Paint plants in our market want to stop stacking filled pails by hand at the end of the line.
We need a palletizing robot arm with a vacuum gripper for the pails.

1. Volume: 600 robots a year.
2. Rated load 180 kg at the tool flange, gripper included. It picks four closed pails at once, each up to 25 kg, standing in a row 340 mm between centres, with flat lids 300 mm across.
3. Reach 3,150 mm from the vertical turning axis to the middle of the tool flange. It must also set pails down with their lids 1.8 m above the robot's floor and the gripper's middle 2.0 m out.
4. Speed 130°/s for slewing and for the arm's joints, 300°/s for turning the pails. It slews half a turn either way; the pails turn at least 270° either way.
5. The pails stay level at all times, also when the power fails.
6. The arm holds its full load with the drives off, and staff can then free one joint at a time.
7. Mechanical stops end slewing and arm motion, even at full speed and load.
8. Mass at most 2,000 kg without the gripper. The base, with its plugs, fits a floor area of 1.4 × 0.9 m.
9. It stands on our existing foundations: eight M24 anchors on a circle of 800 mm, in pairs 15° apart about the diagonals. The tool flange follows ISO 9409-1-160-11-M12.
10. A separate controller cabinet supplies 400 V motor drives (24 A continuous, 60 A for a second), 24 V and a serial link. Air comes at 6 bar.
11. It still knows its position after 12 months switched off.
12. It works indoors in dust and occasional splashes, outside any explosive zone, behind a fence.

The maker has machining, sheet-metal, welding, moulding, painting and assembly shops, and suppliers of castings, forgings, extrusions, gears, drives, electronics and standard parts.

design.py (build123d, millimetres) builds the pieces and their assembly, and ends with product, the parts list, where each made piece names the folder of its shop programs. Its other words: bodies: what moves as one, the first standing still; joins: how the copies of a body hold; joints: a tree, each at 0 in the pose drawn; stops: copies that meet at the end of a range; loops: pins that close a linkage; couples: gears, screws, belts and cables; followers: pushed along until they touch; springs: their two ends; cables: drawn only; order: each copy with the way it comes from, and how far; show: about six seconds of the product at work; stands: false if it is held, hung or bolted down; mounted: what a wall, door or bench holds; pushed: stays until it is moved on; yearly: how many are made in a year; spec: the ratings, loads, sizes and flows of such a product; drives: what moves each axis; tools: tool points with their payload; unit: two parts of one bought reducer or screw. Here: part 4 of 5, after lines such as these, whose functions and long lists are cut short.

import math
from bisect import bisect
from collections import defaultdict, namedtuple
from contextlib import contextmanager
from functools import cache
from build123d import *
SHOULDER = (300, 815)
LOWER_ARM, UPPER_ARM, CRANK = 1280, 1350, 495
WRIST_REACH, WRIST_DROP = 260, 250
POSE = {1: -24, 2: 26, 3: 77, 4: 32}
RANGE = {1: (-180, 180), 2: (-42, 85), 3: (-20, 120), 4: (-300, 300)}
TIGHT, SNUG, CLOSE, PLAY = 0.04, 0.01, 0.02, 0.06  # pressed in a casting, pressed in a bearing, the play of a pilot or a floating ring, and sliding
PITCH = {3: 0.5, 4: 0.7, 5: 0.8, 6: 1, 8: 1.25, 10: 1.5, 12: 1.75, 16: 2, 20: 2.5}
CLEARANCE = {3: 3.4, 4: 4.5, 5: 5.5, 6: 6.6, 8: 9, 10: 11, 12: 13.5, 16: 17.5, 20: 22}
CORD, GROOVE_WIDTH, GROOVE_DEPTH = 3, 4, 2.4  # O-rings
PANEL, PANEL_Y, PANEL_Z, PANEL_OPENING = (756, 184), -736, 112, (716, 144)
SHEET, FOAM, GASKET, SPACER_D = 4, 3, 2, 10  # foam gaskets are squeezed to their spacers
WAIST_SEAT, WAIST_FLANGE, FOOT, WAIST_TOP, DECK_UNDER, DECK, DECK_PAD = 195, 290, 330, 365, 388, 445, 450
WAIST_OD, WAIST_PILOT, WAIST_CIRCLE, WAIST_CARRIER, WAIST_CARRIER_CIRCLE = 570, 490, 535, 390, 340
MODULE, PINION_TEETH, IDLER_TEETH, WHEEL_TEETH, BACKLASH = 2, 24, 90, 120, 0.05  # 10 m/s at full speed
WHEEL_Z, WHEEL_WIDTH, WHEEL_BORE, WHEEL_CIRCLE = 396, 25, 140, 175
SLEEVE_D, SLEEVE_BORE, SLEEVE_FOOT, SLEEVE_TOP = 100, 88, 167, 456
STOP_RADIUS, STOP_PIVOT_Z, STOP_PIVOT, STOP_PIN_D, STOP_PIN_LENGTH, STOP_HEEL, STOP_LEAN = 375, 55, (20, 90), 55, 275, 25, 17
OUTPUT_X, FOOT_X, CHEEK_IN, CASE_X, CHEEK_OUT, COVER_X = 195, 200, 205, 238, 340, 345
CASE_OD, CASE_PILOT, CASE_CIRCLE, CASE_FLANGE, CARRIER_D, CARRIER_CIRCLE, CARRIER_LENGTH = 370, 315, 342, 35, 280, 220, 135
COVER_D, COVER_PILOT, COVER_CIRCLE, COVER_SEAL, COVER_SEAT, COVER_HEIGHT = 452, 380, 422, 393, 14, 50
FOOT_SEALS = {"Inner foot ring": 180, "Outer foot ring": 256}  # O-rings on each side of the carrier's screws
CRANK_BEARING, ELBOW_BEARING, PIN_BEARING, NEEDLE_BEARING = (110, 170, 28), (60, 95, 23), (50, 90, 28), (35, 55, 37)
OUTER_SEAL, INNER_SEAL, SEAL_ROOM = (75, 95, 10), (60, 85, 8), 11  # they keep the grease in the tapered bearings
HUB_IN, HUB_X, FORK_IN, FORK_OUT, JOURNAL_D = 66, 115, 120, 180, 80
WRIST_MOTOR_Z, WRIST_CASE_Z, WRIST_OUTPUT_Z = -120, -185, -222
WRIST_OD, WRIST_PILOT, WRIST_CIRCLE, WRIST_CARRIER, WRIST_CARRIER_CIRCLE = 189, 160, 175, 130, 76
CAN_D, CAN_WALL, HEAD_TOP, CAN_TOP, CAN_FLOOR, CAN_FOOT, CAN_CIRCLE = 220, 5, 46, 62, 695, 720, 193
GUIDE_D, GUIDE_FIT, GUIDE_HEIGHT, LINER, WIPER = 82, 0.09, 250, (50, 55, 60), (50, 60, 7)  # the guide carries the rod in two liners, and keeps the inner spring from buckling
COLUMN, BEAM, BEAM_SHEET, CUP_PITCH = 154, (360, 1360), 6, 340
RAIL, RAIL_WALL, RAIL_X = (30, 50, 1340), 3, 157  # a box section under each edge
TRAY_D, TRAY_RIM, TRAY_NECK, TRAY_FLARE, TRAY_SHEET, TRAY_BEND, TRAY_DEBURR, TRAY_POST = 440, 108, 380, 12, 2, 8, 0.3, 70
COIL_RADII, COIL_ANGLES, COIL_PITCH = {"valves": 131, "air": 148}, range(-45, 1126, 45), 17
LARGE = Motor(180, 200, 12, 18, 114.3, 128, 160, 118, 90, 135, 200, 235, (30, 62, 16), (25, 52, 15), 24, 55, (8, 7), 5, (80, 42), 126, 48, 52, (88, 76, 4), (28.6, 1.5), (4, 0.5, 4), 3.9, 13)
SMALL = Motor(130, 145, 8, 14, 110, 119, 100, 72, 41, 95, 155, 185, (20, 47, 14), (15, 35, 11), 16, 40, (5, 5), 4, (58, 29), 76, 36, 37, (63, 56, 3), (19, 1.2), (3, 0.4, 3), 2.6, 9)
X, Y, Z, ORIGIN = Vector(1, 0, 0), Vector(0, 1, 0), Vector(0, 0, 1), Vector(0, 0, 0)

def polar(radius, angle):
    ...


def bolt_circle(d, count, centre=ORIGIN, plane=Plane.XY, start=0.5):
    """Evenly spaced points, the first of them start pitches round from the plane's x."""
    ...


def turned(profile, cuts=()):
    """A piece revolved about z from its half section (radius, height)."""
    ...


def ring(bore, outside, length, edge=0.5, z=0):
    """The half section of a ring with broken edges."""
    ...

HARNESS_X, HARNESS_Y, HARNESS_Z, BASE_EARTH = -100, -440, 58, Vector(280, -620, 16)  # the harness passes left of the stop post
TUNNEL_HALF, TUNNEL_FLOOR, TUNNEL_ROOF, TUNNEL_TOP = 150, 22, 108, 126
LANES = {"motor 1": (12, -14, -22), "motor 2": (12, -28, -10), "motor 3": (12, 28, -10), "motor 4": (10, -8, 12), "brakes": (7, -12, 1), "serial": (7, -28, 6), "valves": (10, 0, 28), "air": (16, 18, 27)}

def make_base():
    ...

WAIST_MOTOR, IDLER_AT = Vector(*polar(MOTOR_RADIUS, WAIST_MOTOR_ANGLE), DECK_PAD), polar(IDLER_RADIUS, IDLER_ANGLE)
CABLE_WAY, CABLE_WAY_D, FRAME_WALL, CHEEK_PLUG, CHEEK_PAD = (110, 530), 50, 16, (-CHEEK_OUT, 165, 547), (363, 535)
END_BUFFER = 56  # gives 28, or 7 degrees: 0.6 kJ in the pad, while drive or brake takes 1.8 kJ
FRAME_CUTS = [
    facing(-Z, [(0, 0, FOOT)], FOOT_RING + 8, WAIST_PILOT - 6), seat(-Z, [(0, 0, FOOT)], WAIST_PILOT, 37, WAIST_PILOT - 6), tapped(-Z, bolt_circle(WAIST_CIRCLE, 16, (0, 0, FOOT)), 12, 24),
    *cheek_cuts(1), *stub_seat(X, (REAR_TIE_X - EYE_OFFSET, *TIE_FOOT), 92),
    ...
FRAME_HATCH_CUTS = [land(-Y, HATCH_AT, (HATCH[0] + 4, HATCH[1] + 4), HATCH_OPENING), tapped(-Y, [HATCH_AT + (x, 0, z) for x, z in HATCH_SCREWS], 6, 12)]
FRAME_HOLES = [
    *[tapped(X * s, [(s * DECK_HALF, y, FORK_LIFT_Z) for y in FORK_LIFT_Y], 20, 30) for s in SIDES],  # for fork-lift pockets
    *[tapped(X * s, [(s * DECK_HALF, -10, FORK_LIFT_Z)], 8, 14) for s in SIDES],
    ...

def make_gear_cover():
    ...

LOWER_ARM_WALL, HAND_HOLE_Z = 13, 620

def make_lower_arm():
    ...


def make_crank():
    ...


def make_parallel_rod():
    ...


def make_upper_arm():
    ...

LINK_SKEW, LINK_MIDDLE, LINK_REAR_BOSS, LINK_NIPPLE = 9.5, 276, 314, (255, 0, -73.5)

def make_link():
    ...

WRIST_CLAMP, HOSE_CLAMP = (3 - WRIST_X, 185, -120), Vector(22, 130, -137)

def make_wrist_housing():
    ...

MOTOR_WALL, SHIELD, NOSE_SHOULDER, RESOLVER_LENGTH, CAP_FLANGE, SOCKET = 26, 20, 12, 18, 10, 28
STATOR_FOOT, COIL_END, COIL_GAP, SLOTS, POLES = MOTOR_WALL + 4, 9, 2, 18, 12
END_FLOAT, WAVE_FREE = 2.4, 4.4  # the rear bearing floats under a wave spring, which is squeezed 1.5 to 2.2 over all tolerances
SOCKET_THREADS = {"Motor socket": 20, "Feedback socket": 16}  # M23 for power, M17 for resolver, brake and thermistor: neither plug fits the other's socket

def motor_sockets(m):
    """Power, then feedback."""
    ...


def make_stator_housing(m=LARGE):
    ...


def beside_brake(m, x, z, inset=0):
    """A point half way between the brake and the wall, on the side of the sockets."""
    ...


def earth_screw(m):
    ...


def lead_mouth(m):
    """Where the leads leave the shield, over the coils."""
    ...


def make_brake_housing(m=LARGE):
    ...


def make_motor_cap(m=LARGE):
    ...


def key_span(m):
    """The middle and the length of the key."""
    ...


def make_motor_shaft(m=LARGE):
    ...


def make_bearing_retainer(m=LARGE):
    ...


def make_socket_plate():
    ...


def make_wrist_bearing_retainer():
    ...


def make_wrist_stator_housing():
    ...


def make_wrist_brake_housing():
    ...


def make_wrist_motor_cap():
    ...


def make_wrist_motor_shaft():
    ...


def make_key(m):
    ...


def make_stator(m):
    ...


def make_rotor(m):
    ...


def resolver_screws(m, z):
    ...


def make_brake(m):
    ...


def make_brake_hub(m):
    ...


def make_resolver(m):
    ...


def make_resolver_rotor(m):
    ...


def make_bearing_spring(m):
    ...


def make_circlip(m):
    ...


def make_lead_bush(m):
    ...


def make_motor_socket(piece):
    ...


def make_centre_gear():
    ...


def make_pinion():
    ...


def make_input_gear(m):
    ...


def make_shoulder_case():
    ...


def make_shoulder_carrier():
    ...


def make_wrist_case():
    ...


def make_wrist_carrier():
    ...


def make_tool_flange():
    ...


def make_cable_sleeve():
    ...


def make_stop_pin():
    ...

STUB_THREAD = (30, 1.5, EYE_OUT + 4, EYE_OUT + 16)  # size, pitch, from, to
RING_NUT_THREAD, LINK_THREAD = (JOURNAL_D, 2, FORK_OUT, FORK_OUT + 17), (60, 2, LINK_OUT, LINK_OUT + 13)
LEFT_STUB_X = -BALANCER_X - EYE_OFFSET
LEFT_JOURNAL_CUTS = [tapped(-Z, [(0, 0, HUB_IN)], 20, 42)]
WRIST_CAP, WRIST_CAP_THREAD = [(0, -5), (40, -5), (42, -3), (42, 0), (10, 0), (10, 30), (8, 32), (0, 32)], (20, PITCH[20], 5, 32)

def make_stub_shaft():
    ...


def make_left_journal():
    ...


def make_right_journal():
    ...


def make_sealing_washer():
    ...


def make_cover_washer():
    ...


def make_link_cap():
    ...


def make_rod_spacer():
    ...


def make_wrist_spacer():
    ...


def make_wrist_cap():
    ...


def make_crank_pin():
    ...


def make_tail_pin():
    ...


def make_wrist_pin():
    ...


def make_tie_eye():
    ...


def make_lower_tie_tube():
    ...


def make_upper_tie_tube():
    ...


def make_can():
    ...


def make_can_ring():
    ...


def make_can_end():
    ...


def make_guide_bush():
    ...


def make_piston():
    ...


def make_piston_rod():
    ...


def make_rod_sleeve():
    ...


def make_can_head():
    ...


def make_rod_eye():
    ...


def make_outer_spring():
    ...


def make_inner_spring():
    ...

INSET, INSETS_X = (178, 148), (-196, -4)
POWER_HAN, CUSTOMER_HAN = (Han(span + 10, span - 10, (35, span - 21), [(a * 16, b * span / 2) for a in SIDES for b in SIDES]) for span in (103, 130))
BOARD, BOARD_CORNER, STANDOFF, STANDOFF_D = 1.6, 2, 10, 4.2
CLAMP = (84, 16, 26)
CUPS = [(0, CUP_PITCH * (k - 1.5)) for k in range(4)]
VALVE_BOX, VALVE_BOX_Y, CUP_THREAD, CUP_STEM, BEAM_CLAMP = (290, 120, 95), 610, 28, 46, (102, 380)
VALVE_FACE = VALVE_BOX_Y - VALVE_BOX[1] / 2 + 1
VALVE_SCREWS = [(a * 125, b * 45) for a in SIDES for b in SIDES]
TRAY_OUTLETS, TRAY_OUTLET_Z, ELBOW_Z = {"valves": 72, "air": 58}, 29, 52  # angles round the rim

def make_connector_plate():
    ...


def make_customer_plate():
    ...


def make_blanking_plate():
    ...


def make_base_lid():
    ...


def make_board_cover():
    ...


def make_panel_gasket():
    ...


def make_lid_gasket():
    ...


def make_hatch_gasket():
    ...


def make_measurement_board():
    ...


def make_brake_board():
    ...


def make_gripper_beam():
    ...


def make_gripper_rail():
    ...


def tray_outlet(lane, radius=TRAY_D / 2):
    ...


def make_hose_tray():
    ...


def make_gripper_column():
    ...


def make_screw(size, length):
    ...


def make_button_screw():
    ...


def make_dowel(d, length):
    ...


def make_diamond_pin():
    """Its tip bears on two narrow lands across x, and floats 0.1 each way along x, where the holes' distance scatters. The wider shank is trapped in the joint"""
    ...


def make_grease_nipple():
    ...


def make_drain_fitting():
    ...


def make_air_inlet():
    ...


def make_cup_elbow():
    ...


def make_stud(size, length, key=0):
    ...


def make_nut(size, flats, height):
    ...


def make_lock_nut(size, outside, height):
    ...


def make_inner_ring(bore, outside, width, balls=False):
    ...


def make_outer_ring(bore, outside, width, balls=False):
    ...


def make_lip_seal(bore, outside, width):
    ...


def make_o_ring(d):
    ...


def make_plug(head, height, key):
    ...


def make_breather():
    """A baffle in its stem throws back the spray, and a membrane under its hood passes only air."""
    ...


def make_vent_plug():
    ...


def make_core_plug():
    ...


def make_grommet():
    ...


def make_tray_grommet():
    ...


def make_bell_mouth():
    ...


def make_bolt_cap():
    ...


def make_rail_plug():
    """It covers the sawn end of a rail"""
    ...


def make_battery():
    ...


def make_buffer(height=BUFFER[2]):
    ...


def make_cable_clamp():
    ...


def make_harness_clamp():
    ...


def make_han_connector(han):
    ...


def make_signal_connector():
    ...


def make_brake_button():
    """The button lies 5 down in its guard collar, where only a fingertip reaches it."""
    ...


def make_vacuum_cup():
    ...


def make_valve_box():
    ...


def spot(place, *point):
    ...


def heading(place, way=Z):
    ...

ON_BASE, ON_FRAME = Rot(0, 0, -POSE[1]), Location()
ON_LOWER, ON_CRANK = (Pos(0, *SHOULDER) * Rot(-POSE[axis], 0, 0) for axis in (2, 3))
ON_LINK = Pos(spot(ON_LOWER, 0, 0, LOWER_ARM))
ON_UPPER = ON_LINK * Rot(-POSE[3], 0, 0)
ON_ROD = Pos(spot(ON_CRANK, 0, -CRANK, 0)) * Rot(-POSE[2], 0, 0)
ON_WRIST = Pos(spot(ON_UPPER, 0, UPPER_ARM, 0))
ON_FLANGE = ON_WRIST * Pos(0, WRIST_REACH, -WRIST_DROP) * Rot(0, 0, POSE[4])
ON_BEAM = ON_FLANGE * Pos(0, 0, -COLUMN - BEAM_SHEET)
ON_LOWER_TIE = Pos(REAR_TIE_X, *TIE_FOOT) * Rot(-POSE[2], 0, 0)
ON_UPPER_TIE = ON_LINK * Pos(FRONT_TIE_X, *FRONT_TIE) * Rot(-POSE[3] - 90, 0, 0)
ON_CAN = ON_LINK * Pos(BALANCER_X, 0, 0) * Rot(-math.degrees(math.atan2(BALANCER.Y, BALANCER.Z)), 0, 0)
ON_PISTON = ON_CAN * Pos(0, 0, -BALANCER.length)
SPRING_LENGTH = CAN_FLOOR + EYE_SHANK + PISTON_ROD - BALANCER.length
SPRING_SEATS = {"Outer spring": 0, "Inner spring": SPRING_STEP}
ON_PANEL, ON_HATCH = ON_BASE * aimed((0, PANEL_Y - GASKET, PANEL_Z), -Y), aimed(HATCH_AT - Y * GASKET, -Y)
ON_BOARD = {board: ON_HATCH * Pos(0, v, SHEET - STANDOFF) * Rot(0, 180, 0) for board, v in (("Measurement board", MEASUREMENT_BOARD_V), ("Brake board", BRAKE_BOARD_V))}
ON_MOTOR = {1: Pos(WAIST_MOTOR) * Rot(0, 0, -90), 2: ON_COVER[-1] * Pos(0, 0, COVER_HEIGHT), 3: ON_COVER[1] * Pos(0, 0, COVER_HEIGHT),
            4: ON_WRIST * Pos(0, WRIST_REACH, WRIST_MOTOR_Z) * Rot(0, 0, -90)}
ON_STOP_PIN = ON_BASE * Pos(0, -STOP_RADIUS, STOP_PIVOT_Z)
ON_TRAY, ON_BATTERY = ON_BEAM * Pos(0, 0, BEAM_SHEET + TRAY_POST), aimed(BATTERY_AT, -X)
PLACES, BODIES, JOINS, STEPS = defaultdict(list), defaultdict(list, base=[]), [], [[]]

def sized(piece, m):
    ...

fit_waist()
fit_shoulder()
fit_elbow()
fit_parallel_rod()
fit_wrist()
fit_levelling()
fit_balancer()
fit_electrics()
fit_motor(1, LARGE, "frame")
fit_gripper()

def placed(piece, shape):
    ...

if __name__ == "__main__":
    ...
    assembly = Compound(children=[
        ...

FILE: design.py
        *placed("Small pilot ring", make_o_ring(WRIST_PILOT - GROOVE_DEPTH)),  # Small pilot ring
        *placed("Centre gear", make_centre_gear()),  # Centre gear
        *placed("Base", make_base()),  # Base
        *placed("Cable sleeve", make_cable_sleeve()),  # Cable sleeve
        *placed("Bell mouth", make_bell_mouth()),  # Bell mouth
        *placed("Drain fitting", make_drain_fitting()),  # Drain fitting
        *placed("Drain plug", make_stud(10, 8, 5)),  # Drain plug
        *placed("Harness clamp", make_harness_clamp()),  # Harness clamp
        *placed("Waist seal", make_lip_seal(SLEEVE_D, SLEEVE_D + 20, 12)),  # Waist seal
        *placed("Stop pin", make_stop_pin()),  # Stop pin
        *placed("Stop pivot", make_dowel(STOP_PIVOT[0] + 2 * SNUG, STOP_PIVOT[1])),  # Stop pivot
        *placed("Keeper washer", turned(ring(9, 34, 4, 0))),  # Keeper washer
        *placed("Bolt cap", make_bolt_cap()),  # Bolt cap
        *placed("Buffer", make_buffer()),  # Buffer
        *placed("White buffer", make_buffer()),  # White buffer
        *placed("End buffer", make_buffer(END_BUFFER)),  # End buffer
        *placed("Buffer screw", make_button_screw()),  # Buffer screw
        *placed("Waist oil plug", make_stud(20, 10, 10)),  # Waist oil plug
        *placed("Breather", make_breather()),  # Breather
        *placed("Cable clamp", make_cable_clamp()),  # Cable clamp
        *placed("Grommet", make_grommet()),  # Grommet
        *placed("Lower arm", make_lower_arm()),  # Lower arm
        *placed("Crank bearing inner ring", make_inner_ring(*CRANK_BEARING, balls=True)),  # Crank bearing inner ring
        *placed("Crank bearing outer ring", make_outer_ring(*CRANK_BEARING, balls=True)),  # Crank bearing outer ring
        *placed("Crank", make_crank()),  # Crank
        *placed("Inner foot ring", make_o_ring(FOOT_SEALS["Inner foot ring"])),  # Inner foot ring
        *placed("Outer foot ring", make_o_ring(FOOT_SEALS["Outer foot ring"])),  # Outer foot ring
        *placed("Shoulder case", make_shoulder_case()),  # Shoulder case
        *placed("Shoulder carrier", make_shoulder_carrier()),  # Shoulder carrier
        *placed("Shoulder pilot ring", make_o_ring(CASE_PILOT - GROOVE_DEPTH)),  # Shoulder pilot ring
        *placed("Cover gasket ring", make_o_ring(COVER_SEAL)),  # Cover gasket ring
        *placed("Gear cover", make_gear_cover()),  # Gear cover
        *placed("Oil plug", make_plug(32, 12, 10)),  # Oil plug
        *placed("Filler plug", make_stud(20, 10, 10)),  # Filler plug
        *placed("Stator housing", make_stator_housing()),  # Stator housing
        *placed("Stator", make_stator(LARGE)),  # Stator
        *placed("Stator screw", make_stud(6, 12, 3)),  # Stator screw
        *placed("Motor shaft", make_motor_shaft()),  # Motor shaft
        *placed("Rotor", make_rotor(LARGE)),  # Rotor
        *placed("Front bearing inner ring", make_inner_ring(*LARGE.front, balls=True)),  # Front bearing inner ring
        *placed("Front bearing outer ring", make_outer_ring(*LARGE.front, balls=True)),  # Front bearing outer ring
        *placed("Rear bearing inner ring", make_inner_ring(*LARGE.rear, balls=True)),  # Rear bearing inner ring
        *placed("Rear bearing outer ring", make_outer_ring(*LARGE.rear, balls=True)),  # Rear bearing outer ring
        *placed("Bearing spring", make_bearing_spring(LARGE)),  # Bearing spring
        *placed("Bearing retainer", make_bearing_retainer()),  # Bearing retainer
        *placed("Circlip", make_circlip(LARGE)),  # Circlip
        *placed("Lead bush", make_lead_bush(LARGE)),  # Lead bush
        *placed("Motor seal", make_lip_seal(*LARGE.front[:2], 7)),  # Motor seal
        *placed("Brake housing", make_brake_housing()),  # Brake housing
        *placed("Earth lug", turned(ring(4.3, 9, 1, 0))),  # Earth lug
        *placed("Brake", make_brake(LARGE)),  # Brake
        *placed("Brake hub", make_brake_hub(LARGE)),  # Brake hub
        *placed("Resolver", make_resolver(LARGE)),  # Resolver
        *placed("Resolver rotor", make_resolver_rotor(LARGE)),  # Resolver rotor
        *placed("Resolver washer", turned(ring(4.5, LARGE.resolver - 19, 2, 0))),  # Resolver washer
        *placed("Socket plate", make_socket_plate()),  # Socket plate
        *placed("Motor socket", make_motor_socket("Motor socket")),  # Motor socket
        *placed("Feedback socket", make_motor_socket("Feedback socket")),  # Feedback socket
        *placed("Motor cap", make_motor_cap()),  # Motor cap
        *placed("Key", make_key(LARGE)),  # Key
        *placed("Input gear", make_input_gear(LARGE)),  # Input gear
        *placed("Motor gasket ring", make_o_ring(LARGE.seal)),  # Motor gasket ring
        *placed("Upper arm", make_upper_arm()),  # Upper arm
        *placed("Elbow bearing inner ring", make_inner_ring(*ELBOW_BEARING)),  # Elbow bearing inner ring
        *placed("Elbow bearing outer ring", make_outer_ring(*ELBOW_BEARING)),  # Elbow bearing outer ring
        *placed("Inner elbow seal", make_lip_seal(*INNER_SEAL)),  # Inner elbow seal
        *placed("Outer elbow seal", make_lip_seal(*OUTER_SEAL)),  # Outer elbow seal
        *placed("Grease nipple", make_grease_nipple()),  # Grease nipple
        *placed("Pin bearing inner ring", make_inner_ring(*PIN_BEARING)),  # Pin bearing inner ring
        *placed("Pin bearing outer ring", make_outer_ring(*PIN_BEARING)),  # Pin bearing outer ring
        *placed("Left journal", make_left_journal()),  # Left journal
        *placed("Ring nut", make_lock_nut(JOURNAL_D, 105, 15)),  # Ring nut
        *placed("Right journal", make_right_journal()),  # Right journal
        *placed("Parallel rod", make_parallel_rod()),  # Parallel rod
        *placed("Rod spacer", make_rod_spacer()),  # Rod spacer
        *placed("Crank pin", make_crank_pin()),  # Crank pin
        *placed("Lock screw", make_stud(10, 25, 5)),  # Lock screw
        *placed("Thread plug", make_plug(26, 2, 6)),  # Thread plug
        *placed("Tail pin", make_tail_pin()),  # Tail pin
        *placed("Wrist spacer", make_wrist_spacer()),  # Wrist spacer
        *placed("Wrist housing", make_wrist_housing()),  # Wrist housing
        *placed("Wrist case", make_wrist_case()),  # Wrist case
        *placed("Wrist carrier", make_wrist_carrier()),  # Wrist carrier
        *placed("Tool flange", make_tool_flange()),  # Tool flange
        *placed("Wrist stator housing", make_wrist_stator_housing()),  # Wrist stator housing
        *placed("Wrist stator", make_stator(SMALL)),  # Wrist stator
        *placed("Wrist motor shaft", make_wrist_motor_shaft()),  # Wrist motor shaft
        *placed("Wrist rotor", make_rotor(SMALL)),  # Wrist rotor
        *placed("Wrist front bearing inner ring", make_inner_ring(*SMALL.front, balls=True)),  # Wrist front bearing inner ring
        *placed("Wrist front bearing outer ring", make_outer_ring(*SMALL.front, balls=True)),  # Wrist front bearing outer ring
        *placed("Wrist rear bearing inner ring", make_inner_ring(*SMALL.rear, balls=True)),  # Wrist rear bearing inner ring
        *placed("Wrist rear bearing outer ring", make_outer_ring(*SMALL.rear, balls=True)),  # Wrist rear bearing outer ring
        *placed("Wrist bearing spring", make_bearing_spring(SMALL)),  # Wrist bearing spring
        *placed("Wrist bearing retainer", make_wrist_bearing_retainer()),  # Wrist bearing retainer
        *placed("Wrist circlip", make_circlip(SMALL)),  # Wrist circlip
        *placed("Wrist lead bush", make_lead_bush(SMALL)),  # Wrist lead bush
        *placed("Wrist motor seal", make_lip_seal(*SMALL.front[:2], 7)),  # Wrist motor seal
        *placed("Wrist brake housing", make_wrist_brake_housing()),  # Wrist brake housing
        *placed("Wrist brake", make_brake(SMALL)),  # Wrist brake
        *placed("Wrist brake hub", make_brake_hub(SMALL)),  # Wrist brake hub
        *placed("Wrist resolver", make_resolver(SMALL)),  # Wrist resolver
        *placed("Wrist resolver rotor", make_resolver_rotor(SMALL)),  # Wrist resolver rotor
        *placed("Wrist resolver washer", turned(ring(4.5, SMALL.resolver - 19, 2, 0))),  # Wrist resolver washer
        *placed("Wrist motor cap", make_wrist_motor_cap()),  # Wrist motor cap
        *placed("Wrist key", make_key(SMALL)),  # Wrist key
        *placed("Wrist input gear", make_input_gear(SMALL)),  # Wrist input gear
        *placed("Wrist motor gasket ring", make_o_ring(SMALL.seal)),  # Wrist motor gasket ring
        *placed("Wrist oil plug", make_stud(10, 8, 5)),  # Wrist oil plug
        *placed("Wrist pin", make_wrist_pin()),  # Wrist pin
        *placed("Wrist cap", make_wrist_cap()),  # Wrist cap
        *placed("Stub shaft", make_stub_shaft()),  # Stub shaft
        *placed("Sealing washer", make_sealing_washer()),  # Sealing washer
        *placed("Link", make_link()),  # Link
        *placed("Upper tie tube", make_upper_tie_tube()),  # Upper tie tube
        *placed("Tie eye", make_tie_eye()),  # Tie eye
        *placed("Needle bearing inner ring", make_inner_ring(*NEEDLE_BEARING)),  # Needle bearing inner ring
        *placed("Needle bearing outer ring", make_outer_ring(*NEEDLE_BEARING)),  # Needle bearing outer ring
        *placed("Cover washer", make_cover_washer()),  # Cover washer
        *placed("Pivot nut", make_lock_nut(30, 45, 7)),  # Pivot nut
        *placed("Link nut", make_lock_nut(60, 80, 11)),  # Link nut
        *placed("Through rod", make_stud(20, 435)),  # Through rod
        *placed("Nut M20", make_nut(20, 30, 18)),  # Nut M20
        *placed("Link cap", make_link_cap()),  # Link cap
        *placed("Lower tie tube", make_lower_tie_tube()),  # Lower tie tube
        *placed("Can", make_can()),  # Can
        *placed("Can end", make_can_end()),  # Can end
        *placed("Can ring", make_can_ring()),  # Can ring
        *placed("Vent plug", make_vent_plug()),  # Vent plug
        *placed("Guide bush", make_guide_bush()),  # Guide bush
        *placed("Guide liner", turned(ring(LINER[0] + 0.08, *LINER[1:]))),  # Guide liner
        *placed("Rod wiper", make_lip_seal(*WIPER)),  # Rod wiper
        *placed("Outer spring", make_outer_spring()),  # Outer spring
        *placed("Inner spring", make_inner_spring()),  # Inner spring
        *placed("Piston rod", make_piston_rod()),  # Piston rod
        *placed("Piston", make_piston()),  # Piston
        *placed("Rod sleeve", make_rod_sleeve()),  # Rod sleeve
        *placed("Eye stud", make_stud(20, 55)),  # Eye stud
        *placed("Rod eye", make_rod_eye()),  # Rod eye
        *placed("Can head", make_can_head()),  # Can head
        *placed("Hatch gasket", make_hatch_gasket()),  # Hatch gasket
        *placed("Gasket spacer", turned(ring(6.4, SPACER_D, GASKET, 0))),  # Gasket spacer
        *placed("Board cover", make_board_cover()),  # Board cover
        *placed("Standoff", turned(ring(3, STANDOFF_D, STANDOFF, 0))),  # Standoff
        *placed("Brake button", make_brake_button()),  # Brake button
        *placed("Measurement board", make_measurement_board()),  # Measurement board
        *placed("Brake board", make_brake_board()),  # Brake board
        *placed("Battery", make_battery()),  # Battery
        *placed("Panel gasket", make_panel_gasket()),  # Panel gasket
        *placed("Connector plate", make_connector_plate()),  # Connector plate
        *placed("Customer plate", make_customer_plate()),  # Customer plate
        *placed("Blanking plate", make_blanking_plate()),  # Blanking plate
        *placed("Han connector", make_han_connector(POWER_HAN)),  # Han connector
        *placed("Customer connector", make_han_connector(CUSTOMER_HAN)),  # Customer connector
        *placed("Signal connector", make_signal_connector()),  # Signal connector
        *placed("Signal nut", make_nut(25, 30, 5)),  # Signal nut
        *placed("Air inlet", make_air_inlet()),  # Air inlet
        *placed("Lid gasket", make_lid_gasket()),  # Lid gasket
        *placed("Base lid", make_base_lid()),  # Base lid
        *placed("Core plug", make_core_plug()),  # Core plug
        *placed("Pinion", make_pinion()),  # Pinion
        *placed("Pinion washer", turned(ring(9, 34, 4, 0))),  # Pinion washer
        *placed("Dowel", make_dowel(12, 30)),  # Dowel
        *placed("Small dowel", make_dowel(8, 20)),  # Small dowel
        *placed("Diamond pin", make_diamond_pin()),  # Diamond pin
        *placed("Gripper column", make_gripper_column()),  # Gripper column
        *placed("Gripper beam", make_gripper_beam()),  # Gripper beam
        *placed("Gripper rail", make_gripper_rail()),  # Gripper rail
        *placed("Rail plug", make_rail_plug()),  # Rail plug
        *placed("Tray post", turned(ring(CLEARANCE[6], 14, TRAY_POST))),  # Tray post
        *placed("Hose tray", make_hose_tray()),  # Hose tray
        *placed("Tray grommet", make_tray_grommet()),  # Tray grommet
        *placed("Valve box", make_valve_box()),  # Valve box
        *placed("Vacuum cup", make_vacuum_cup()),  # Vacuum cup
        *placed("Cup nut", make_nut(20, 30, 18)),  # Cup nut
        *placed("Cup elbow", make_cup_elbow()),  # Cup elbow
        *placed("Screw M3x8", make_screw(3, 8)),  # Screw M3x8
        *placed("Screw M3x12", make_screw(3, 12)),  # Screw M3x12
        *placed("Screw M4x8", make_screw(4, 8)),  # Screw M4x8
        *placed("Screw M4x10", make_screw(4, 10)),  # Screw M4x10
        *placed("Screw M4x16", make_screw(4, 16)),  # Screw M4x16
        *placed("Screw M4x45", make_screw(4, 45)),  # Screw M4x45
        *placed("Screw M4x80", make_screw(4, 80)),  # Screw M4x80
        *placed("Screw M5x45", make_screw(5, 45)),  # Screw M5x45
        *placed("Screw M5x55", make_screw(5, 55)),  # Screw M5x55
        *placed("Screw M5x90", make_screw(5, 90)),  # Screw M5x90
        *placed("Screw M6x12", make_screw(6, 12)),  # Screw M6x12
        *placed("Screw M6x35", make_screw(6, 35)),  # Screw M6x35
        *placed("Screw M6x80", make_screw(6, 80)),  # Screw M6x80
        *placed("Screw M8x20", make_screw(8, 20)),  # Screw M8x20
        *placed("Screw M8x25", make_screw(8, 25)),  # Screw M8x25
        *placed("Screw M8x30", make_screw(8, 30)),  # Screw M8x30
        *placed("Screw M8x35", make_screw(8, 35)),  # Screw M8x35
        *placed("Screw M8x45", make_screw(8, 45)),  # Screw M8x45
        *placed("Screw M10x30", make_screw(10, 30)),  # Screw M10x30
        *placed("Screw M12x30", make_screw(12, 30)),  # Screw M12x30
        *placed("Screw M12x55", make_screw(12, 55)),  # Screw M12x55
        *placed("Screw M12x60", make_screw(12, 60)),  # Screw M12x60
        *placed("Screw M12x80", make_screw(12, 80)),  # Screw M12x80
        *placed("Screw M12x180", make_screw(12, 180)),  # Screw M12x180
        *placed("Screw M16x55", make_screw(16, 55)),  # Screw M16x55
        *placed("Screw M16x150", make_screw(16, 150)),  # Screw M16x150
        *placed("Screw M20x50", make_screw(20, 50)),  # Screw M20x50
    ])

# ---------------------------------------------------------------- Product

WHITE, GREY, BLACK, SHEATH, IRON, ALLOY, SHAFT_STEEL = "#f0f0ea paint", "#8a9399 paint", "black rubber", "light grey plastic", "ductile iron", "aluminium A356", "alloy steel 42CrMo4"


def thread(male, d, start, way, length, pitch=0):
    return {"male": male, "d": d, "pitch": pitch or PITCH[d], "from": Vector(start), "to": Vector(start) + way * length}


def outer_thread(d, pitch, start, end, z=0):
    return thread(True, d, (0, 0, z + start), Z, end - start, pitch)


def taps(cuts):
    return [thread(False, cut.d, p, -cut.way, cut.depth, cut.inner) for cut in cuts if cut.kind == "tap" for p in cut.at]


def made(material, finish, *names):
    return {name: {"folder": name.lower().replace(" ", "_"), "material": material, "finish": finish, **({"threads": THREADS[name]} if name in THREADS else {})} for name in names}


def bought(name, grams, finish="steel", material="steel C45", threads=()):
    return {"bought": name, "grams": grams, "finish": finish, "material": material, **({"threads": threads} if threads else {})}


def bearing_pair(kind, name, grams):
    return {f"{kind} {side} ring": bought(name, round(grams * share), material="bearing steel 100Cr6") for side, share in (("inner", 0.4), ("outer", 0.6))}


def motor_parts(m, motor, brake, front, rear, reducer, share):
    brake, resolver = f"spring-applied holding brake, {brake}", f"frameless brushless resolver, {m.resolver} mm, 7 V"
    parts = {
        "Stator": bought(motor, 5700 if m is LARGE else 1300, "copper", "electrical steel M270-35A"), "Rotor": bought(motor, 5200 if m is LARGE else 810),
        "Brake": bought(brake, round(2100 * share), "blackened steel", threads=[thread(False, 3, p, -Z, 8) for p in resolver_screws(m, m.joint + SHIELD + m.brake_length)]),
        "Brake hub": bought(brake, round(150 * share)), "Resolver": bought(resolver, round(180 * share)), "Resolver rotor": bought(resolver, round(80 * share)),
        "Key": bought(f"parallel key DIN 6885 A {m.key[0]} x {m.key[1]} x {key_span(m)[1]}", round(14 * share)),
        "Resolver washer": bought(f"heavy washer 4.5 x {m.resolver - 19} x 2", round(12 * share)),
        "Bearing spring": {**bought(f"wave spring for ball bearing {rear}, {m.wave[1]} thick, {WAVE_FREE} free, {155 if m is LARGE else 65} N at {END_FLOAT}", round(2.4 * share, 1), "blackened steel", "spring steel"),
                           "flexible": True},
        "Circlip": {**bought(f"circlip DIN 471 {m.front[0]} x {m.circlip[1]}", round(4 * share, 1), "blackened steel", "spring steel"), "flexible": True},
        "Lead bush": bought(f"flanged insulating bush for a hole of {m.lead_hole}, 155 C", 1, "black plastic", "PBT-GF30"),
        "Input gear": bought(reducer, round(600 * share)),
        "Motor seal": bought(f"shaft seal {m.front[0]} x {m.front[1]} x 7", round(25 * share), "black rubber", "rubber FKM"),
        "Motor gasket ring": bought(f"O-ring {m.seal - CORD} x {CORD}", 4, "black rubber", "rubber NBR"),
        **bearing_pair("Front bearing", f"sealed ball bearing {front}-2RS", 200 * share), **bearing_pair("Rear bearing", f"sealed ball bearing {rear}-2RS", 130 * share),
    }
    return {sized(name, m): part for name, part in parts.items()}

THREADS = {
    "Stub shaft": [outer_thread(*STUB_THREAD)], "Wrist cap": [outer_thread(*WRIST_CAP_THREAD)],
    "Frame": taps(FRAME_CUTS + FRAME_HATCH_CUTS + FRAME_HOLES),
    "Left journal": [outer_thread(*RING_NUT_THREAD), outer_thread(*STUB_THREAD, LEFT_STUB_X), *taps(LEFT_JOURNAL_CUTS)], "Right journal": [outer_thread(*RING_NUT_THREAD), outer_thread(*LINK_THREAD)],
}
WAIST_REDUCER = "hollow cycloidal reducer RV-500C with main bearings and seal, 4900 N m"
SHOULDER_REDUCER = "cycloidal reducer RV-500N with main bearings and seal, 4900 N m"
WRIST_REDUCER = "cycloidal reducer RV-80N with main bearings and seal, 784 N m"
WAIST_RATIO, SHOULDER_RATIO, WRIST_RATIO = 36.34, 192.75, 81


def hinge(name, on, moves, at, axis=-X, **more):
    return {"name": name, "type": "hinge", "on": on, "moves": moves, "at": at, "axis": axis, **more}


def travel(axis):
    return [end - POSE[axis] for end in RANGE[axis]]


ON_DECK = DECK + CLAMP[2] / 2


def cable(d, finish, *runs):
    """A cable through runs of (body, place, points)."""
    points = [(body, spot(place, p)) for body, place, run in runs for p in run]
    legs = [(b - a) / (b - a).length ** 2 for (_, a), (_, b) in zip(points, points[1:])]
    return {"d": d, "finish": finish, "through": [[body, p, (before + after).normalized()] for (body, p), before, after in zip(points, legs[:1] + legs, legs + legs[-1:])]}


def backward(*runs):
    return [(body, place, run[::-1]) for body, place, run in runs[::-1]]


def through_waist(lane, finish, start, *runs):
    """A cable from a point behind the connector plate, through the clamp, under the reducer, up the sleeve and on."""
    (d, x, y), (u, v, w) = LANES[lane], start
    z, bend = HARNESS_Z - y, [(x, a - 70, HARNESS_Z + 70 - b) for a, b in (polar(70 + y, angle) for angle in (75, 45, 15))]
    tunnel = [((u + HARNESS_X + x) / 2, -590, (PANEL_Z + v + z) / 2 + x / 3), *[(HARNESS_X + x, HARNESS_Y + along, z) for along in (-32, -12, 12, 100, 125)], (x, -110, z)]
    return cable(d, finish, ("base", ON_PANEL, [start, (u, v, w - 25)]), ("base", ON_BASE, [*tunnel, *bend, (x, y, SLEEVE_FOOT - 10), (x, y, SLEEVE_FOOT + 20)]),
                 ("frame", ON_FRAME, [(x, y, SLEEVE_TOP - 30), (x, y, SLEEVE_TOP - 2)]), *runs)


def to_motor(axis, socket):
    """From the middle of the deck to a motor's power (0) or signal (1) socket."""
    p, k = motor_sockets(SMALL if axis == 4 else LARGE)[socket], 14 * socket
    plug = ("wrist" if axis == 4 else "frame", ON_MOTOR[axis], [p - Y * (SOCKET + 15), p - Y * SOCKET])
    if axis == 4:
        x, y, z = Vector(WRIST_CLAMP) + (-CLAMP[2] / 2, 22 - 44 * socket, 0)
        return [*along_arms(-15 - k), ("wrist", ON_WRIST, [(-40 - k, 30, -128), (-70, y - 90, -198 + k), (x + 28, y - 26, -178), (x, y, z - 14), (x, y, z + 12), (-168, 252 - 3 * k, -32)]), plug]
    return [("frame", ON_FRAME, {
        1: [(-200, -59 + k, ON_DECK + 3), (-343, -59 + k, ON_DECK), (-371, -59 + k, ON_DECK), (-428 - k, -85 + k, 495), (-442 - k, -125 - k, 565), (-400, -144 - 2 * k, 620)],
        2: [(-200, -19 + k, ON_DECK + 3), (-343, -18 + k, ON_DECK), (-371, -18 + k, ON_DECK), (-450, 40 + k, 464), (-530, 205 - k, 478 + 1.5 * k), (-572, 302 - 2 * k, 580)],
        3: [(172, -5 + k, ON_DECK), (198, -5 + k, ON_DECK), (330, -5 + k, ON_DECK), (440, 50 + k, 480), (540, 180 + k, 530), (575, 275 + 2 * k, 620)],
    }[axis]), plug]


def along_arms(x):
    """In the lane x: up inside the lower arm, behind the elbow's through rod, along the upper arm and out under the wrist pin."""
    runs = [("frame", ON_FRAME, [(185, ON_DECK), (212, ON_DECK), (300, 550), (302, 740)]), ("lower arm", ON_LOWER, [(15, 110), (70, 300), (123, HAND_HOLE_Z), (60, 900), (0, 1120), (-42, 1240)]),
            ("upper arm", ON_UPPER, [(-62, 20), (-50, 125), (30, 218), (130, 237), (320, 200), (540, 156), (800, 110), (1050, 62), (1220, 10), (1285, -32)]), ("wrist", ON_WRIST, [(-48, -62)])]
    return [(body, place, [(x, y, z) for y, z in run]) for body, place, run in runs]


def to_board(board, socket, lane):
    """Through the hole in the left cheek, and onto a socket."""
    (a, b), end = polar(13, 60 * lane), spot(ON_BOARD[board], *socket, BOARD)
    y, z = CABLE_WAY[0] + a, CABLE_WAY[1] + b
    return "frame", ON_FRAME, [(-150 + a, 45 + a, z - 12), (-195, y, z), (-220, y, z), (end.X * 0.85 - 33, y - 22, (z + end.Z) / 2), end + Y * 14, end]


def bent_down(start, end, radius):
    """Level from start, round a quarter circle, and straight down to end."""
    corner = Vector(end.X, end.Y, start.Z)
    way = (corner - start).normalized()
    arc = [corner + way * (u - radius) + Z * (v - radius) for u, v in (polar(radius, angle) for angle in range(90, -1, -15))]
    return [start, *arc, arc[-1] - Z * radius / 4, end]


def motor_leads(axis):
    """Inside a motor: three phases and the thermistor pair through the bush to the winding, and leads to the earth screw, the brake and the resolver."""
    m, body = (SMALL, "wrist") if axis == 4 else (LARGE, "frame")
    (power, signal), top, half = (p + Y * 10 for p in motor_sockets(m)), m.joint + SHIELD + m.brake_length, m.lead / 2
    winding, bend = lead_mouth(m) - Z * (COIL_GAP + 0.5), 3.7 * m.lead
    round_brake = [beside_brake(m, x, signal.Z + 2, inset) for x, inset in ((10, -4), (-4, 1))]
    runs = [
        *[(m.lead, BLACK, bent_down(power + (u, 0, v), winding + (u, v, 0), bend)) for u, v in ((-half, -half), (half, -half), (-half, half))],
        (2, "white plastic", [signal + (-4, 0, 2), round_brake[0], *bent_down(round_brake[1], winding + (half, half, 0), 8)]),
        (m.lead, "green plastic", bent_down(power + (6, 0, 0), earth_screw(m) + (-5.5, 0, 1), bend)),
        (2, "red plastic", [signal - Z * 3, beside_brake(m, signal.X, signal.Z - 3, (m.stator - m.brake) / 4)]),
        (2, BLACK, [signal + Z * 3, beside_brake(m, signal.X, signal.Z + 9, -3), beside_brake(m, signal.X - 3, top + 2, 4), (10, 9 - m.brake / 2, top + 10), (0, -m.resolver / 2, top + 12)]),
    ]
    return [cable(d, finish, (body, ON_MOTOR[axis], run)) for d, finish, run in runs]


def to_gripper(lane, inlet, arm_lane, s):
    """From the customer plate to the clamp on the wrist, in a coil round the column, out of the tray and along the beam to the valve box."""
    (_, x, y), slot = LANES[lane], HOSE_CLAMP + (s * 22, -CLAMP[2] / 2, 0)
    wrist = [(slot.X / 2 + 10, 30, -75), slot + (0, -22, 50), slot + Z * 12, slot - Z * 20]
    coil = [(*polar(COIL_RADII[lane], angle - POSE[4]), TRAY_OUTLET_Z + (COIL_ANGLES[-1] - angle) / 360 * COIL_PITCH + max(45 - angle, 0) / 4) for angle in COIL_ANGLES]
    clamped = [(BEAM_CLAMP[0] + 12 + x, BEAM_CLAMP[1] + along, BEAM_SHEET + CLAMP[2] / 2) for along in (-15, 15)]
    return through_waist(lane, BLACK, (INSETS_X[0] + inlet[0], inlet[1], 2 * SHEET - 22), ("frame", ON_FRAME, [(arm_lane, y + 50, 500)]), *along_arms(arm_lane), ("wrist", ON_WRIST, wrist),
                         ("wrist", ON_TRAY, coil[:-4]), ("flange", ON_TRAY, [*coil[-3:], *[tray_outlet(lane, TRAY_D / 2 + out) for out in (-14, 12)]]),
                         ("flange", ON_BEAM, [*clamped, (105 + x, 500, 50), (105 + x, VALVE_FACE, 50)]))


def vacuum_hose(k):
    """From the valve box, in a bow, to a suction plate; three of them run under the tray."""
    x, y = 45 * k - 120, CUPS[k][1]
    bow = [[(-160, 400, 150), (-165, 240, 50), (-160, 0, 30), (-160, -240, 40), (-150, y + 60, 90)], [(-110, 420, 170), (-108, 260, 60), (-106, 150, 45), (-106, 0, 45), (-104, -105, 48)],
           [(-65, 430, 190), (-80, 300, 75), (-84, 225, ELBOW_Z)], [(x - 20, 380, 110), (x - 70, 445, 190)]][k]
    end = [(-45, y + 2, ELBOW_Z), (-28, y, ELBOW_Z)] if abs(y) < TRAY_D / 2 else [(-45, y, 135), (0, y, CUP_STEM + 25), (0, y, CUP_STEM)]
    return cable(16, "#8fb4d8 plastic", ("flange", ON_BEAM, [(x, VALVE_FACE, 60), (x, VALVE_FACE - 40, 62), *bow, *end]))


product = {
    "name": "Four-axis palletizing robot, 180 kg, 3.15 m",
    "yearly": 600,
    "pieces": {
        **made(IRON, WHITE, "Base", "Frame", "Gear cover", "Lower arm", "Crank", "Parallel rod", "Upper arm", "Wrist housing", "Can head", "Rod eye"),
        **made(ALLOY, WHITE, "Link", *[sized(name, m) for m in (LARGE, SMALL) for name in ("Stator housing", "Brake housing", "Motor cap")]),
        **made(SHAFT_STEEL, "steel", "Motor shaft", "Wrist motor shaft", "Pinion", "Idler", "Centre gear"),
        **made(SHAFT_STEEL, WHITE, "Left journal", "Right journal", "Stub shaft", "Crank pin", "Tail pin", "Wrist pin", "Idler pin", "Stop pin"),
        **made("steel C45", "blackened steel", "Tool flange", "Piston", "Bearing retainer", "Wrist bearing retainer"),
        **made("hardened shaft steel", "blackened steel", "Piston rod"),
        **made("structural steel S355", WHITE, "Lower tie tube", "Upper tie tube", "Can", "Can end", "Can ring", "Cover washer", "Rod spacer", "Wrist spacer"),
        **made("structural steel S355", "blackened steel", "Cable sleeve", "Guide bush"),
        **made("cast steel", WHITE, "Tie eye"),
        **made("spring steel", "blackened steel", "Outer spring", "Inner spring"),
        **made("acetal (POM)", "white plastic", "Sealing washer", "Rod sleeve"),
        **made("aluminium 3003-H14", "black paint", "Hose tray"),
        **made("aluminium 6061-T6", WHITE, "Link cap", "Wrist cap"),
        **made("aluminium 6061-T6", "aluminium", "Gripper column"),
        **made("mild steel S235", "zinc steel", "Gripper beam", "Gripper rail", "Connector plate", "Customer plate", "Blanking plate"),
        **made("mild steel S235", GREY, "Base lid"),
        **made("mild steel S235", WHITE, "Board cover", "Socket plate"),
        **made("foam", BLACK, "Panel gasket", "Lid gasket", "Hatch gasket"),
        **made("FR4", "green plastic", "Measurement board", "Brake board"),
        "Waist case": bought(WAIST_REDUCER, 62000, WHITE),
        "Waist carrier": bought(WAIST_REDUCER, 92000, threads=[thread(False, 16, p, Z, 34) for p in bolt_circle(WAIST_CARRIER_CIRCLE, 16, (0, 0, WAIST_SEAT))]),
        "Waist input": bought(WAIST_REDUCER, 11000, threads=[thread(False, 8, p, -Z, 18) for p in bolt_circle(WHEEL_CIRCLE, 6, (0, 0, WHEEL_Z))]),
        "Shoulder case": bought(SHOULDER_REDUCER, 20000), "Shoulder carrier": bought(SHOULDER_REDUCER, 37000),
        "Wrist case": bought(WRIST_REDUCER, 3600, WHITE),
        "Wrist carrier": bought(WRIST_REDUCER, 5700, threads=[thread(False, 10, ORIGIN, Z, 15, 1), *[thread(False, 10, p, Z, 24) for p in bolt_circle(WRIST_CARRIER_CIRCLE, 8)]]),
        # At 130 degrees a second the large motors turn 4,180 rpm with a back EMF of 305 V; with 29 N m they need about 335 V of the drive's 400.
        **motor_parts(LARGE, "frameless servo motor, 400 V, wound for 4,500 rpm, 1.21 N m/A, 29 N m at 24 A rated (12.7 kW at 4,200 rpm, duty S3), 72 N m at 60 A peak, with thermistor",
                      "24 V, 60 N m", 6206, 6205, SHOULDER_REDUCER, 1),
        **motor_parts(SMALL, "frameless servo motor, 400 V, 1.5 kW, 5 N m rated, 15 N m at 10 A peak, with thermistor", "24 V, 8 N m", 6204, 6202, WRIST_REDUCER, 0.3),
        **bearing_pair("Crank bearing", "sealed ball bearing 6022-2RS C4, 110 x 170 x 28", 2000),
        **bearing_pair("Elbow bearing", "tapered roller bearing 32012 X, 60 x 95 x 23", 600),
        **bearing_pair("Pin bearing", "sealed spherical roller bearing BS2-2210-2RS C3, 50 x 90 x 28", 700),
        **bearing_pair("Needle bearing", "needle roller bearing NA6907UU with two lip seals and a grease groove, 35 x 55 x 37", 320),
        **bearing_pair("Idler bearing", "double-row angular-contact ball bearing 3205 C3, 25 x 52 x 20.6", 180),
        **{f"{side} elbow seal": bought("shaft seal {} x {} x {}".format(*size), 40, BLACK, "rubber NBR") for side, size in (("Inner", INNER_SEAL), ("Outer", OUTER_SEAL))},
        **{name: bought(f"O-ring {d - CORD} x {CORD}", round(d / 36), BLACK, "rubber NBR") for name, d in FOOT_SEALS.items()},
        "Grease nipple": bought("grease nipple DIN 71412 A M6", 3, WHITE, threads=[thread(True, 6, ORIGIN, -Z, 5)]),
        "Guide liner": bought("wrapped plain bush with PTFE lining, maintenance-free, ISO 3547, 50 x 55 x 60", 185, "bronze", "phosphor bronze"),
        "Vent plug": bought("vent plug M10 x 1 with dust filter", 4, "black plastic", "PA6", [thread(True, 10, ORIGIN, -Z, 8, 1)]),
        "Rod wiper": bought("rod wiper seal 50 x 60 x 7", 18, BLACK, "rubber NBR"),
        "Bell mouth": bought(f"rounded cable entry bush for a tube of {SLEEVE_BORE}", 35, "black plastic", "PA6"),
        "Drain fitting": bought("hose fitting M10 x 1 for a hose of 8", 14, "brass", "brass C360", [thread(True, 10, ORIGIN, -Z, 6, 1)]),
        "Air inlet": bought("bulkhead push-in air fitting M25 x 1.5 for a hose of 16, 10 bar", 110, "chrome", "brass C360", [thread(True, 25, ORIGIN, -Z, 22, 1.5)]),
        "Cup elbow": bought("push-in elbow, stem 14 to hose 16", 15, "black plastic", "PA6"),
        "Tray post": bought(f"spacer sleeve 6.6 x 14 x {TRAY_POST}", 23, "aluminium", "aluminium 6061-T6"),
        "Rail plug": bought(f"push-in end plug for box section {RAIL[1]} x {RAIL[0]} x {RAIL_WALL}", 7, "grey plastic", "LDPE"),
        "Tray grommet": bought("cable grommet for a hole of 25", 4, BLACK, "rubber NBR"),
        "Bolt cap": bought("push-in cap for a hole of 57", 12, BLACK, "rubber NBR"),
        "Battery": bought("lithium battery pack, one cell ER34615, 3.6 V, 19 Ah, not rechargeable, with fuse, lead and keyed plug", 140, "black plastic", "ABS"),
        "Waist seal": bought("shaft seal 100 x 120 x 12", 70, "black rubber", "rubber FKM"),
        "Cover gasket ring": bought(f"O-ring {COVER_SEAL - CORD} x {CORD}", 11, "black rubber", "rubber NBR"),
        **{f"{name} pilot ring": bought(f"O-ring {pilot - 2 * CORD} x {CORD}", round(pilot / 36), "black rubber", "rubber NBR")
           for name, pilot in (("Waist", WAIST_PILOT), ("Shoulder", CASE_PILOT), ("Small", WRIST_PILOT))},
        "Ring nut": bought("lock nut KM16, M80 x 2", 400, WHITE, threads=[thread(False, JOURNAL_D, ORIGIN, Z, 15, 2)]),
        "Link nut": bought("lock nut KM12, M60 x 2", 170, threads=[thread(False, 60, ORIGIN, Z, 11, 2)]),
        "Pivot nut": bought("lock nut KM6, M30 x 1.5", 43, WHITE, threads=[thread(False, 30, ORIGIN, Z, 7, 1.5)]),
        "Oil plug": bought("magnetic oil plug M20 x 1.5 with sealing ring", 90, "blackened steel", threads=[thread(True, 20, ORIGIN, -Z, 12, 1.5)]),
        "Breather": bought("breather filler plug M20 x 1.5 with splash baffle, membrane and sealing ring, IP67", 15, "white plastic", "PA6", [thread(True, 20, ORIGIN, -Z, 12, 1.5)]),
        "Waist oil plug": bought("taper plug DIN 906 M20 x 1.5", 20, WHITE, threads=[thread(True, 20, ORIGIN, -Z, 10, 1.5)]),
        "Wrist oil plug": bought("taper plug DIN 906 M10 x 1", 4, WHITE, threads=[thread(True, 10, ORIGIN, -Z, 8, 1)]),
        "Filler plug": bought("taper plug DIN 906 M20 x 1.5", 20, WHITE, threads=[thread(True, 20, ORIGIN, -Z, 10, 1.5)]),
        "Drain plug": bought("taper plug DIN 906 M10 x 1", 4, WHITE, threads=[thread(True, 10, ORIGIN, -Z, 8, 1)]),
        "Cup nut": bought("prevailing-torque nut M20 x 1.5", 62, "zinc steel", threads=[thread(False, 20, ORIGIN, Z, 18, 1.5)]),
        "Gasket spacer": bought(f"spacer washer 6.4 x {SPACER_D} x {GASKET}", 0.7, "zinc steel"),
        "Grommet": bought(f"cable grommet for a hole of {CABLE_WAY_D}", 19, "black rubber", "rubber NBR"),
        "Thread plug": bought("thread protection plug M20", 5, "black plastic", "PA6", [thread(True, 20, ORIGIN, -Z, 12)]),
        "Core plug": bought("oval blanking grommet 130 x 48", 60, "black rubber", "rubber NBR"),
        **{name: bought("polyurethane stop buffer 44 x 54 x 16 on a steel plate", 95, finish, "PA6") for name, finish in (("Buffer", BLACK), ("White buffer", WHITE))},
        "End buffer": bought(f"polyurethane stop buffer 44 x 54 x {END_BUFFER}, 92 Shore A, on a steel plate", 195, BLACK, "PA6"),
        "Motor socket": bought("keyed power connector M23, socket with plug, 6 poles, 630 V, 30 A continuous, 75 A for 10 s", 90, WHITE, "zinc", [thread(True, SOCKET_THREADS["Motor socket"], ORIGIN, -Z, 10, 1.5)]),
        "Feedback socket": bought("keyed signal connector M17, socket with plug, 12 poles, 60 V, 3.6 A", 55, WHITE, "zinc", [thread(True, SOCKET_THREADS["Feedback socket"], ORIGIN, -Z, 10, 1.5)]),
        "Han connector": bought("Han 16 B modular connector, bulkhead housing with hood, 690 V, 9 poles of 40 A and 6 of 16 A", 650, "dark grey paint", "aluminium A380"),
        "Customer connector": bought("Han 24 B connector, bulkhead housing with side-entry hood, 24 poles of 16 A", 750, "dark grey paint", "aluminium A380"),
        "Signal connector": bought("keyed circular connector M25, socket with plug, 12 poles", 140, "dark grey paint", "zinc", [thread(True, 25, ORIGIN, -Z, 18, 1.5)]),
        "Signal nut": bought("lock nut M25 x 1.5", 12, "zinc steel", threads=[thread(False, 25, ORIGIN, Z, 5, 1.5)]),
        "Vacuum cup": bought("flat suction plate 270 mm with sealing lip", 2200, "dark grey paint", "aluminium 6061-T6", [thread(True, 20, ORIGIN, Z, CUP_THREAD, 1.5)]),
        "Valve box": bought("vacuum ejector terminal, four channels, 24 V, in its case", 3000, "light grey paint", "aluminium 6061-T6", [thread(False, 8, p, Z, 16) for p in VALVE_SCREWS]),
        "Earth lug": bought("toothed earth ring lug M4", 0.4, "brass", "brass C260"),
        "Cable clamp": bought("twin cable clamp 84 x 16 x 26", 25, "black plastic", "PA6"),
        "Harness clamp": bought("cable clamp 92 with M8 boss and a split insert for eight cables", 140, "black plastic", "PA6", [thread(False, 8, (0, 0, TUNNEL_ROOF - HARNESS_Z), -Z, 14)]),
        **{f"{name} washer": bought("heavy washer 9 x 34 x 4", 26) for name in ("Pinion", "Keeper")},
        "Through rod": {"bought": "ROD M20x435"}, "Eye stud": {"bought": "ROD M20x55"}, "Nut M20": {"bought": "ISO4032 M20"}, "Lock screw": {"bought": "ISO4026 M10x25"},
        "Dowel": {"bought": "ISO2338 12x30"}, "Small dowel": {"bought": "ISO2338 8x20"}, "Standoff": {"bought": "STANDOFF M3x10"},
        "Diamond pin": bought("hardened diamond locating pin, shank 10 p6 x 10, tip 7.95 x 6", 8, material="bearing steel 100Cr6"),
        "Stop pivot": bought("hardened dowel with a puller thread, ISO 8735, {} m6 x {}".format(*STOP_PIVOT), 210, material="bearing steel 100Cr6"),
        "Buffer screw": {"bought": "ISO7380 M8x16"}, "Stator screw": {"bought": "ISO4026 M6x12"},
        "Brake button": bought("sealed push-button switch M12 x 0.75 with guard collar, 100 V 2 A", 8, "black plastic", "PA6", [thread(True, 12, ORIGIN, -Z, 10, 0.75)]),
        # Screws are class 12.9. Every screw, stud and nut goes in with locking compound, which also seals the threads that reach oil.
        **{name: {"bought": name.replace("Screw", "ISO4762")} for name in PLACES if name.startswith("Screw")},
        **{f"Screw {size}": {"bought": f"ISO4762 {size}", "finish": WHITE} for size in ("M10x30", "M12x30")},  # painted over with the covers
    },
    "bodies": BODIES,
    "joins": JOINS,
    "joints": [
        hinge("axis 1", "base", "frame", (0, 0, WAIST_FLANGE), Z, range=travel(1), after={"axis 3": 40 - POSE[3]}),  # with the gripper lifted over the connector box
        # The controller keeps the arms 20 to 160 degrees apart, so each runs its whole range with the other set well inside its own, and the long gripper turned across;
        # the two ranges are listed as if they were independent
        hinge("axis 2", "frame", "lower arm", (-CASE_X, *SHOULDER), range=travel(2), after={"axis 3": 20 - POSE[3], "axis 4": 90 - POSE[4]}),
        hinge("axis 3", "frame", "crank", (CASE_X, *SHOULDER), range=travel(3), after={"axis 2": 50 - POSE[2], "axis 4": 90 - POSE[4]}),
        hinge("elbow", "lower arm", "upper arm", ON_LINK.position),
        hinge("wrist pivot", "upper arm", "wrist", ON_WRIST.position),
        hinge("axis 4", "wrist", "flange", spot(ON_WRIST, 0, WRIST_REACH, WRIST_CASE_Z), Z, range=travel(4)),
        hinge("crank pin", "crank", "parallel rod", ON_ROD.position),
        hinge("link pivot", "lower arm", "link", spot(ON_LINK, LINK_MIDDLE, 0, 0)),
        hinge("lower tie pivot", "frame", "lower tie", ON_LOWER_TIE.position),
        hinge("upper tie pivot", "link", "upper tie", ON_UPPER_TIE.position),
        hinge("can pivot", "lower arm", "can", ON_CAN.position),
        {"name": "balancer stroke", "type": "slide", "on": "can", "moves": "piston", "at": spot(ON_CAN, 0, 0, -CAN_FLOOR), "axis": heading(ON_CAN, -Z), "range": [-24, 236]},
        hinge("centre gear", "frame", "centre gear", (0, 0, WAIST_FLANGE), Z),
        hinge("idler", "frame", "idler", (*IDLER_AT, WHEEL_Z + 10), Z),
        hinge("stop pin", "base", "stop pin", ON_STOP_PIN.position, heading(ON_BASE, Y), range=[-2 * STOP_LEAN, 0]),
        *[hinge(f"rotor {axis}", "wrist" if axis == 4 else "frame", f"rotor {axis}", spot(at, 0, 0, MOTOR_WALL), heading(at)) for axis, at in ON_MOTOR.items()],
    ],
    "stops": [{"joint": "stop pin", "at": end, "between": ["Stop pin-1", "Base-1"]} for end in (-2 * STOP_LEAN, 0)],
    "followers": [{"joint": "stop pin", "between": ["Stop pin-1", "Frame-1"], "pushed": True}],
    "loops": [
        {"between": ["parallel rod", "upper arm"], "at": spot(ON_ROD, 0, 0, LOWER_ARM), "axis": X},
        {"between": ["lower tie", "link"], "at": spot(ON_LOWER_TIE, 0, 0, LOWER_ARM), "axis": X},
        {"between": ["upper tie", "wrist"], "at": spot(ON_UPPER_TIE, 0, 0, UPPER_ARM), "axis": X},
        {"between": ["piston", "frame"], "at": ON_PISTON.position, "axis": X},
    ],
    "couples": [
        {"follows": "centre gear", "drive": "axis 1", "ratio": -WAIST_RATIO, "between": ["Waist input-1", "Waist carrier-1"], "unit": True},
        {"follows": "idler", "drive": "centre gear", "ratio": -WHEEL_TEETH / IDLER_TEETH, "between": ["Idler-1", "Centre gear-1"]},
        {"follows": "rotor 1", "drive": "idler", "ratio": -IDLER_TEETH / PINION_TEETH, "between": ["Pinion-1", "Idler-1"]},
        {"follows": "rotor 2", "drive": "axis 2", "ratio": SHOULDER_RATIO, "between": ["Input gear-1", "Shoulder carrier-1"], "unit": True},
        {"follows": "rotor 3", "drive": "axis 3", "ratio": -SHOULDER_RATIO, "between": ["Input gear-2", "Shoulder carrier-2"], "unit": True},
        {"follows": "rotor 4", "drive": "axis 4", "ratio": WRIST_RATIO, "between": ["Wrist input gear-1", "Wrist carrier-1"], "unit": True},
    ],
    # The inner spring is wound left-handed and the outer right-handed, so that the two can't tangle.
    "springs": [{"copy": f"{spring}-1", "from": ["can", spot(ON_CAN, 0, 0, seat - CAN_FLOOR)], "to": ["piston", spot(ON_CAN, 0, 0, SPRING_LENGTH - seat - CAN_FLOOR)]}
                for spring, seat in SPRING_SEATS.items()],
    # Motor torque x ratio x 0.85. Holding 180 kg takes at most 3,700 N m on axis 2 (6,900 without the balancer) and 3,400 on axis 3; their brakes hold 11,500.
    "drives": [
        {"joint": "axis 1", "by": ["Stator-3", "Rotor-3"], "rated": 4400, "peak": 11100, "speed": 130, "brake": True},
        {"joint": "axis 2", "by": ["Stator-1", "Rotor-1"], "rated": 4700, "peak": 11700, "speed": 130, "brake": True},
        {"joint": "axis 3", "by": ["Stator-2", "Rotor-2"], "rated": 4700, "peak": 11700, "speed": 130, "brake": True},
        {"joint": "axis 4", "by": ["Wrist stator-1", "Wrist rotor-1"], "rated": 340, "peak": 1030, "speed": 300, "brake": True},
    ],
    "tools": [{"on": "Tool flange-1", "at": ON_FLANGE.position, "payload_kg": 180}],
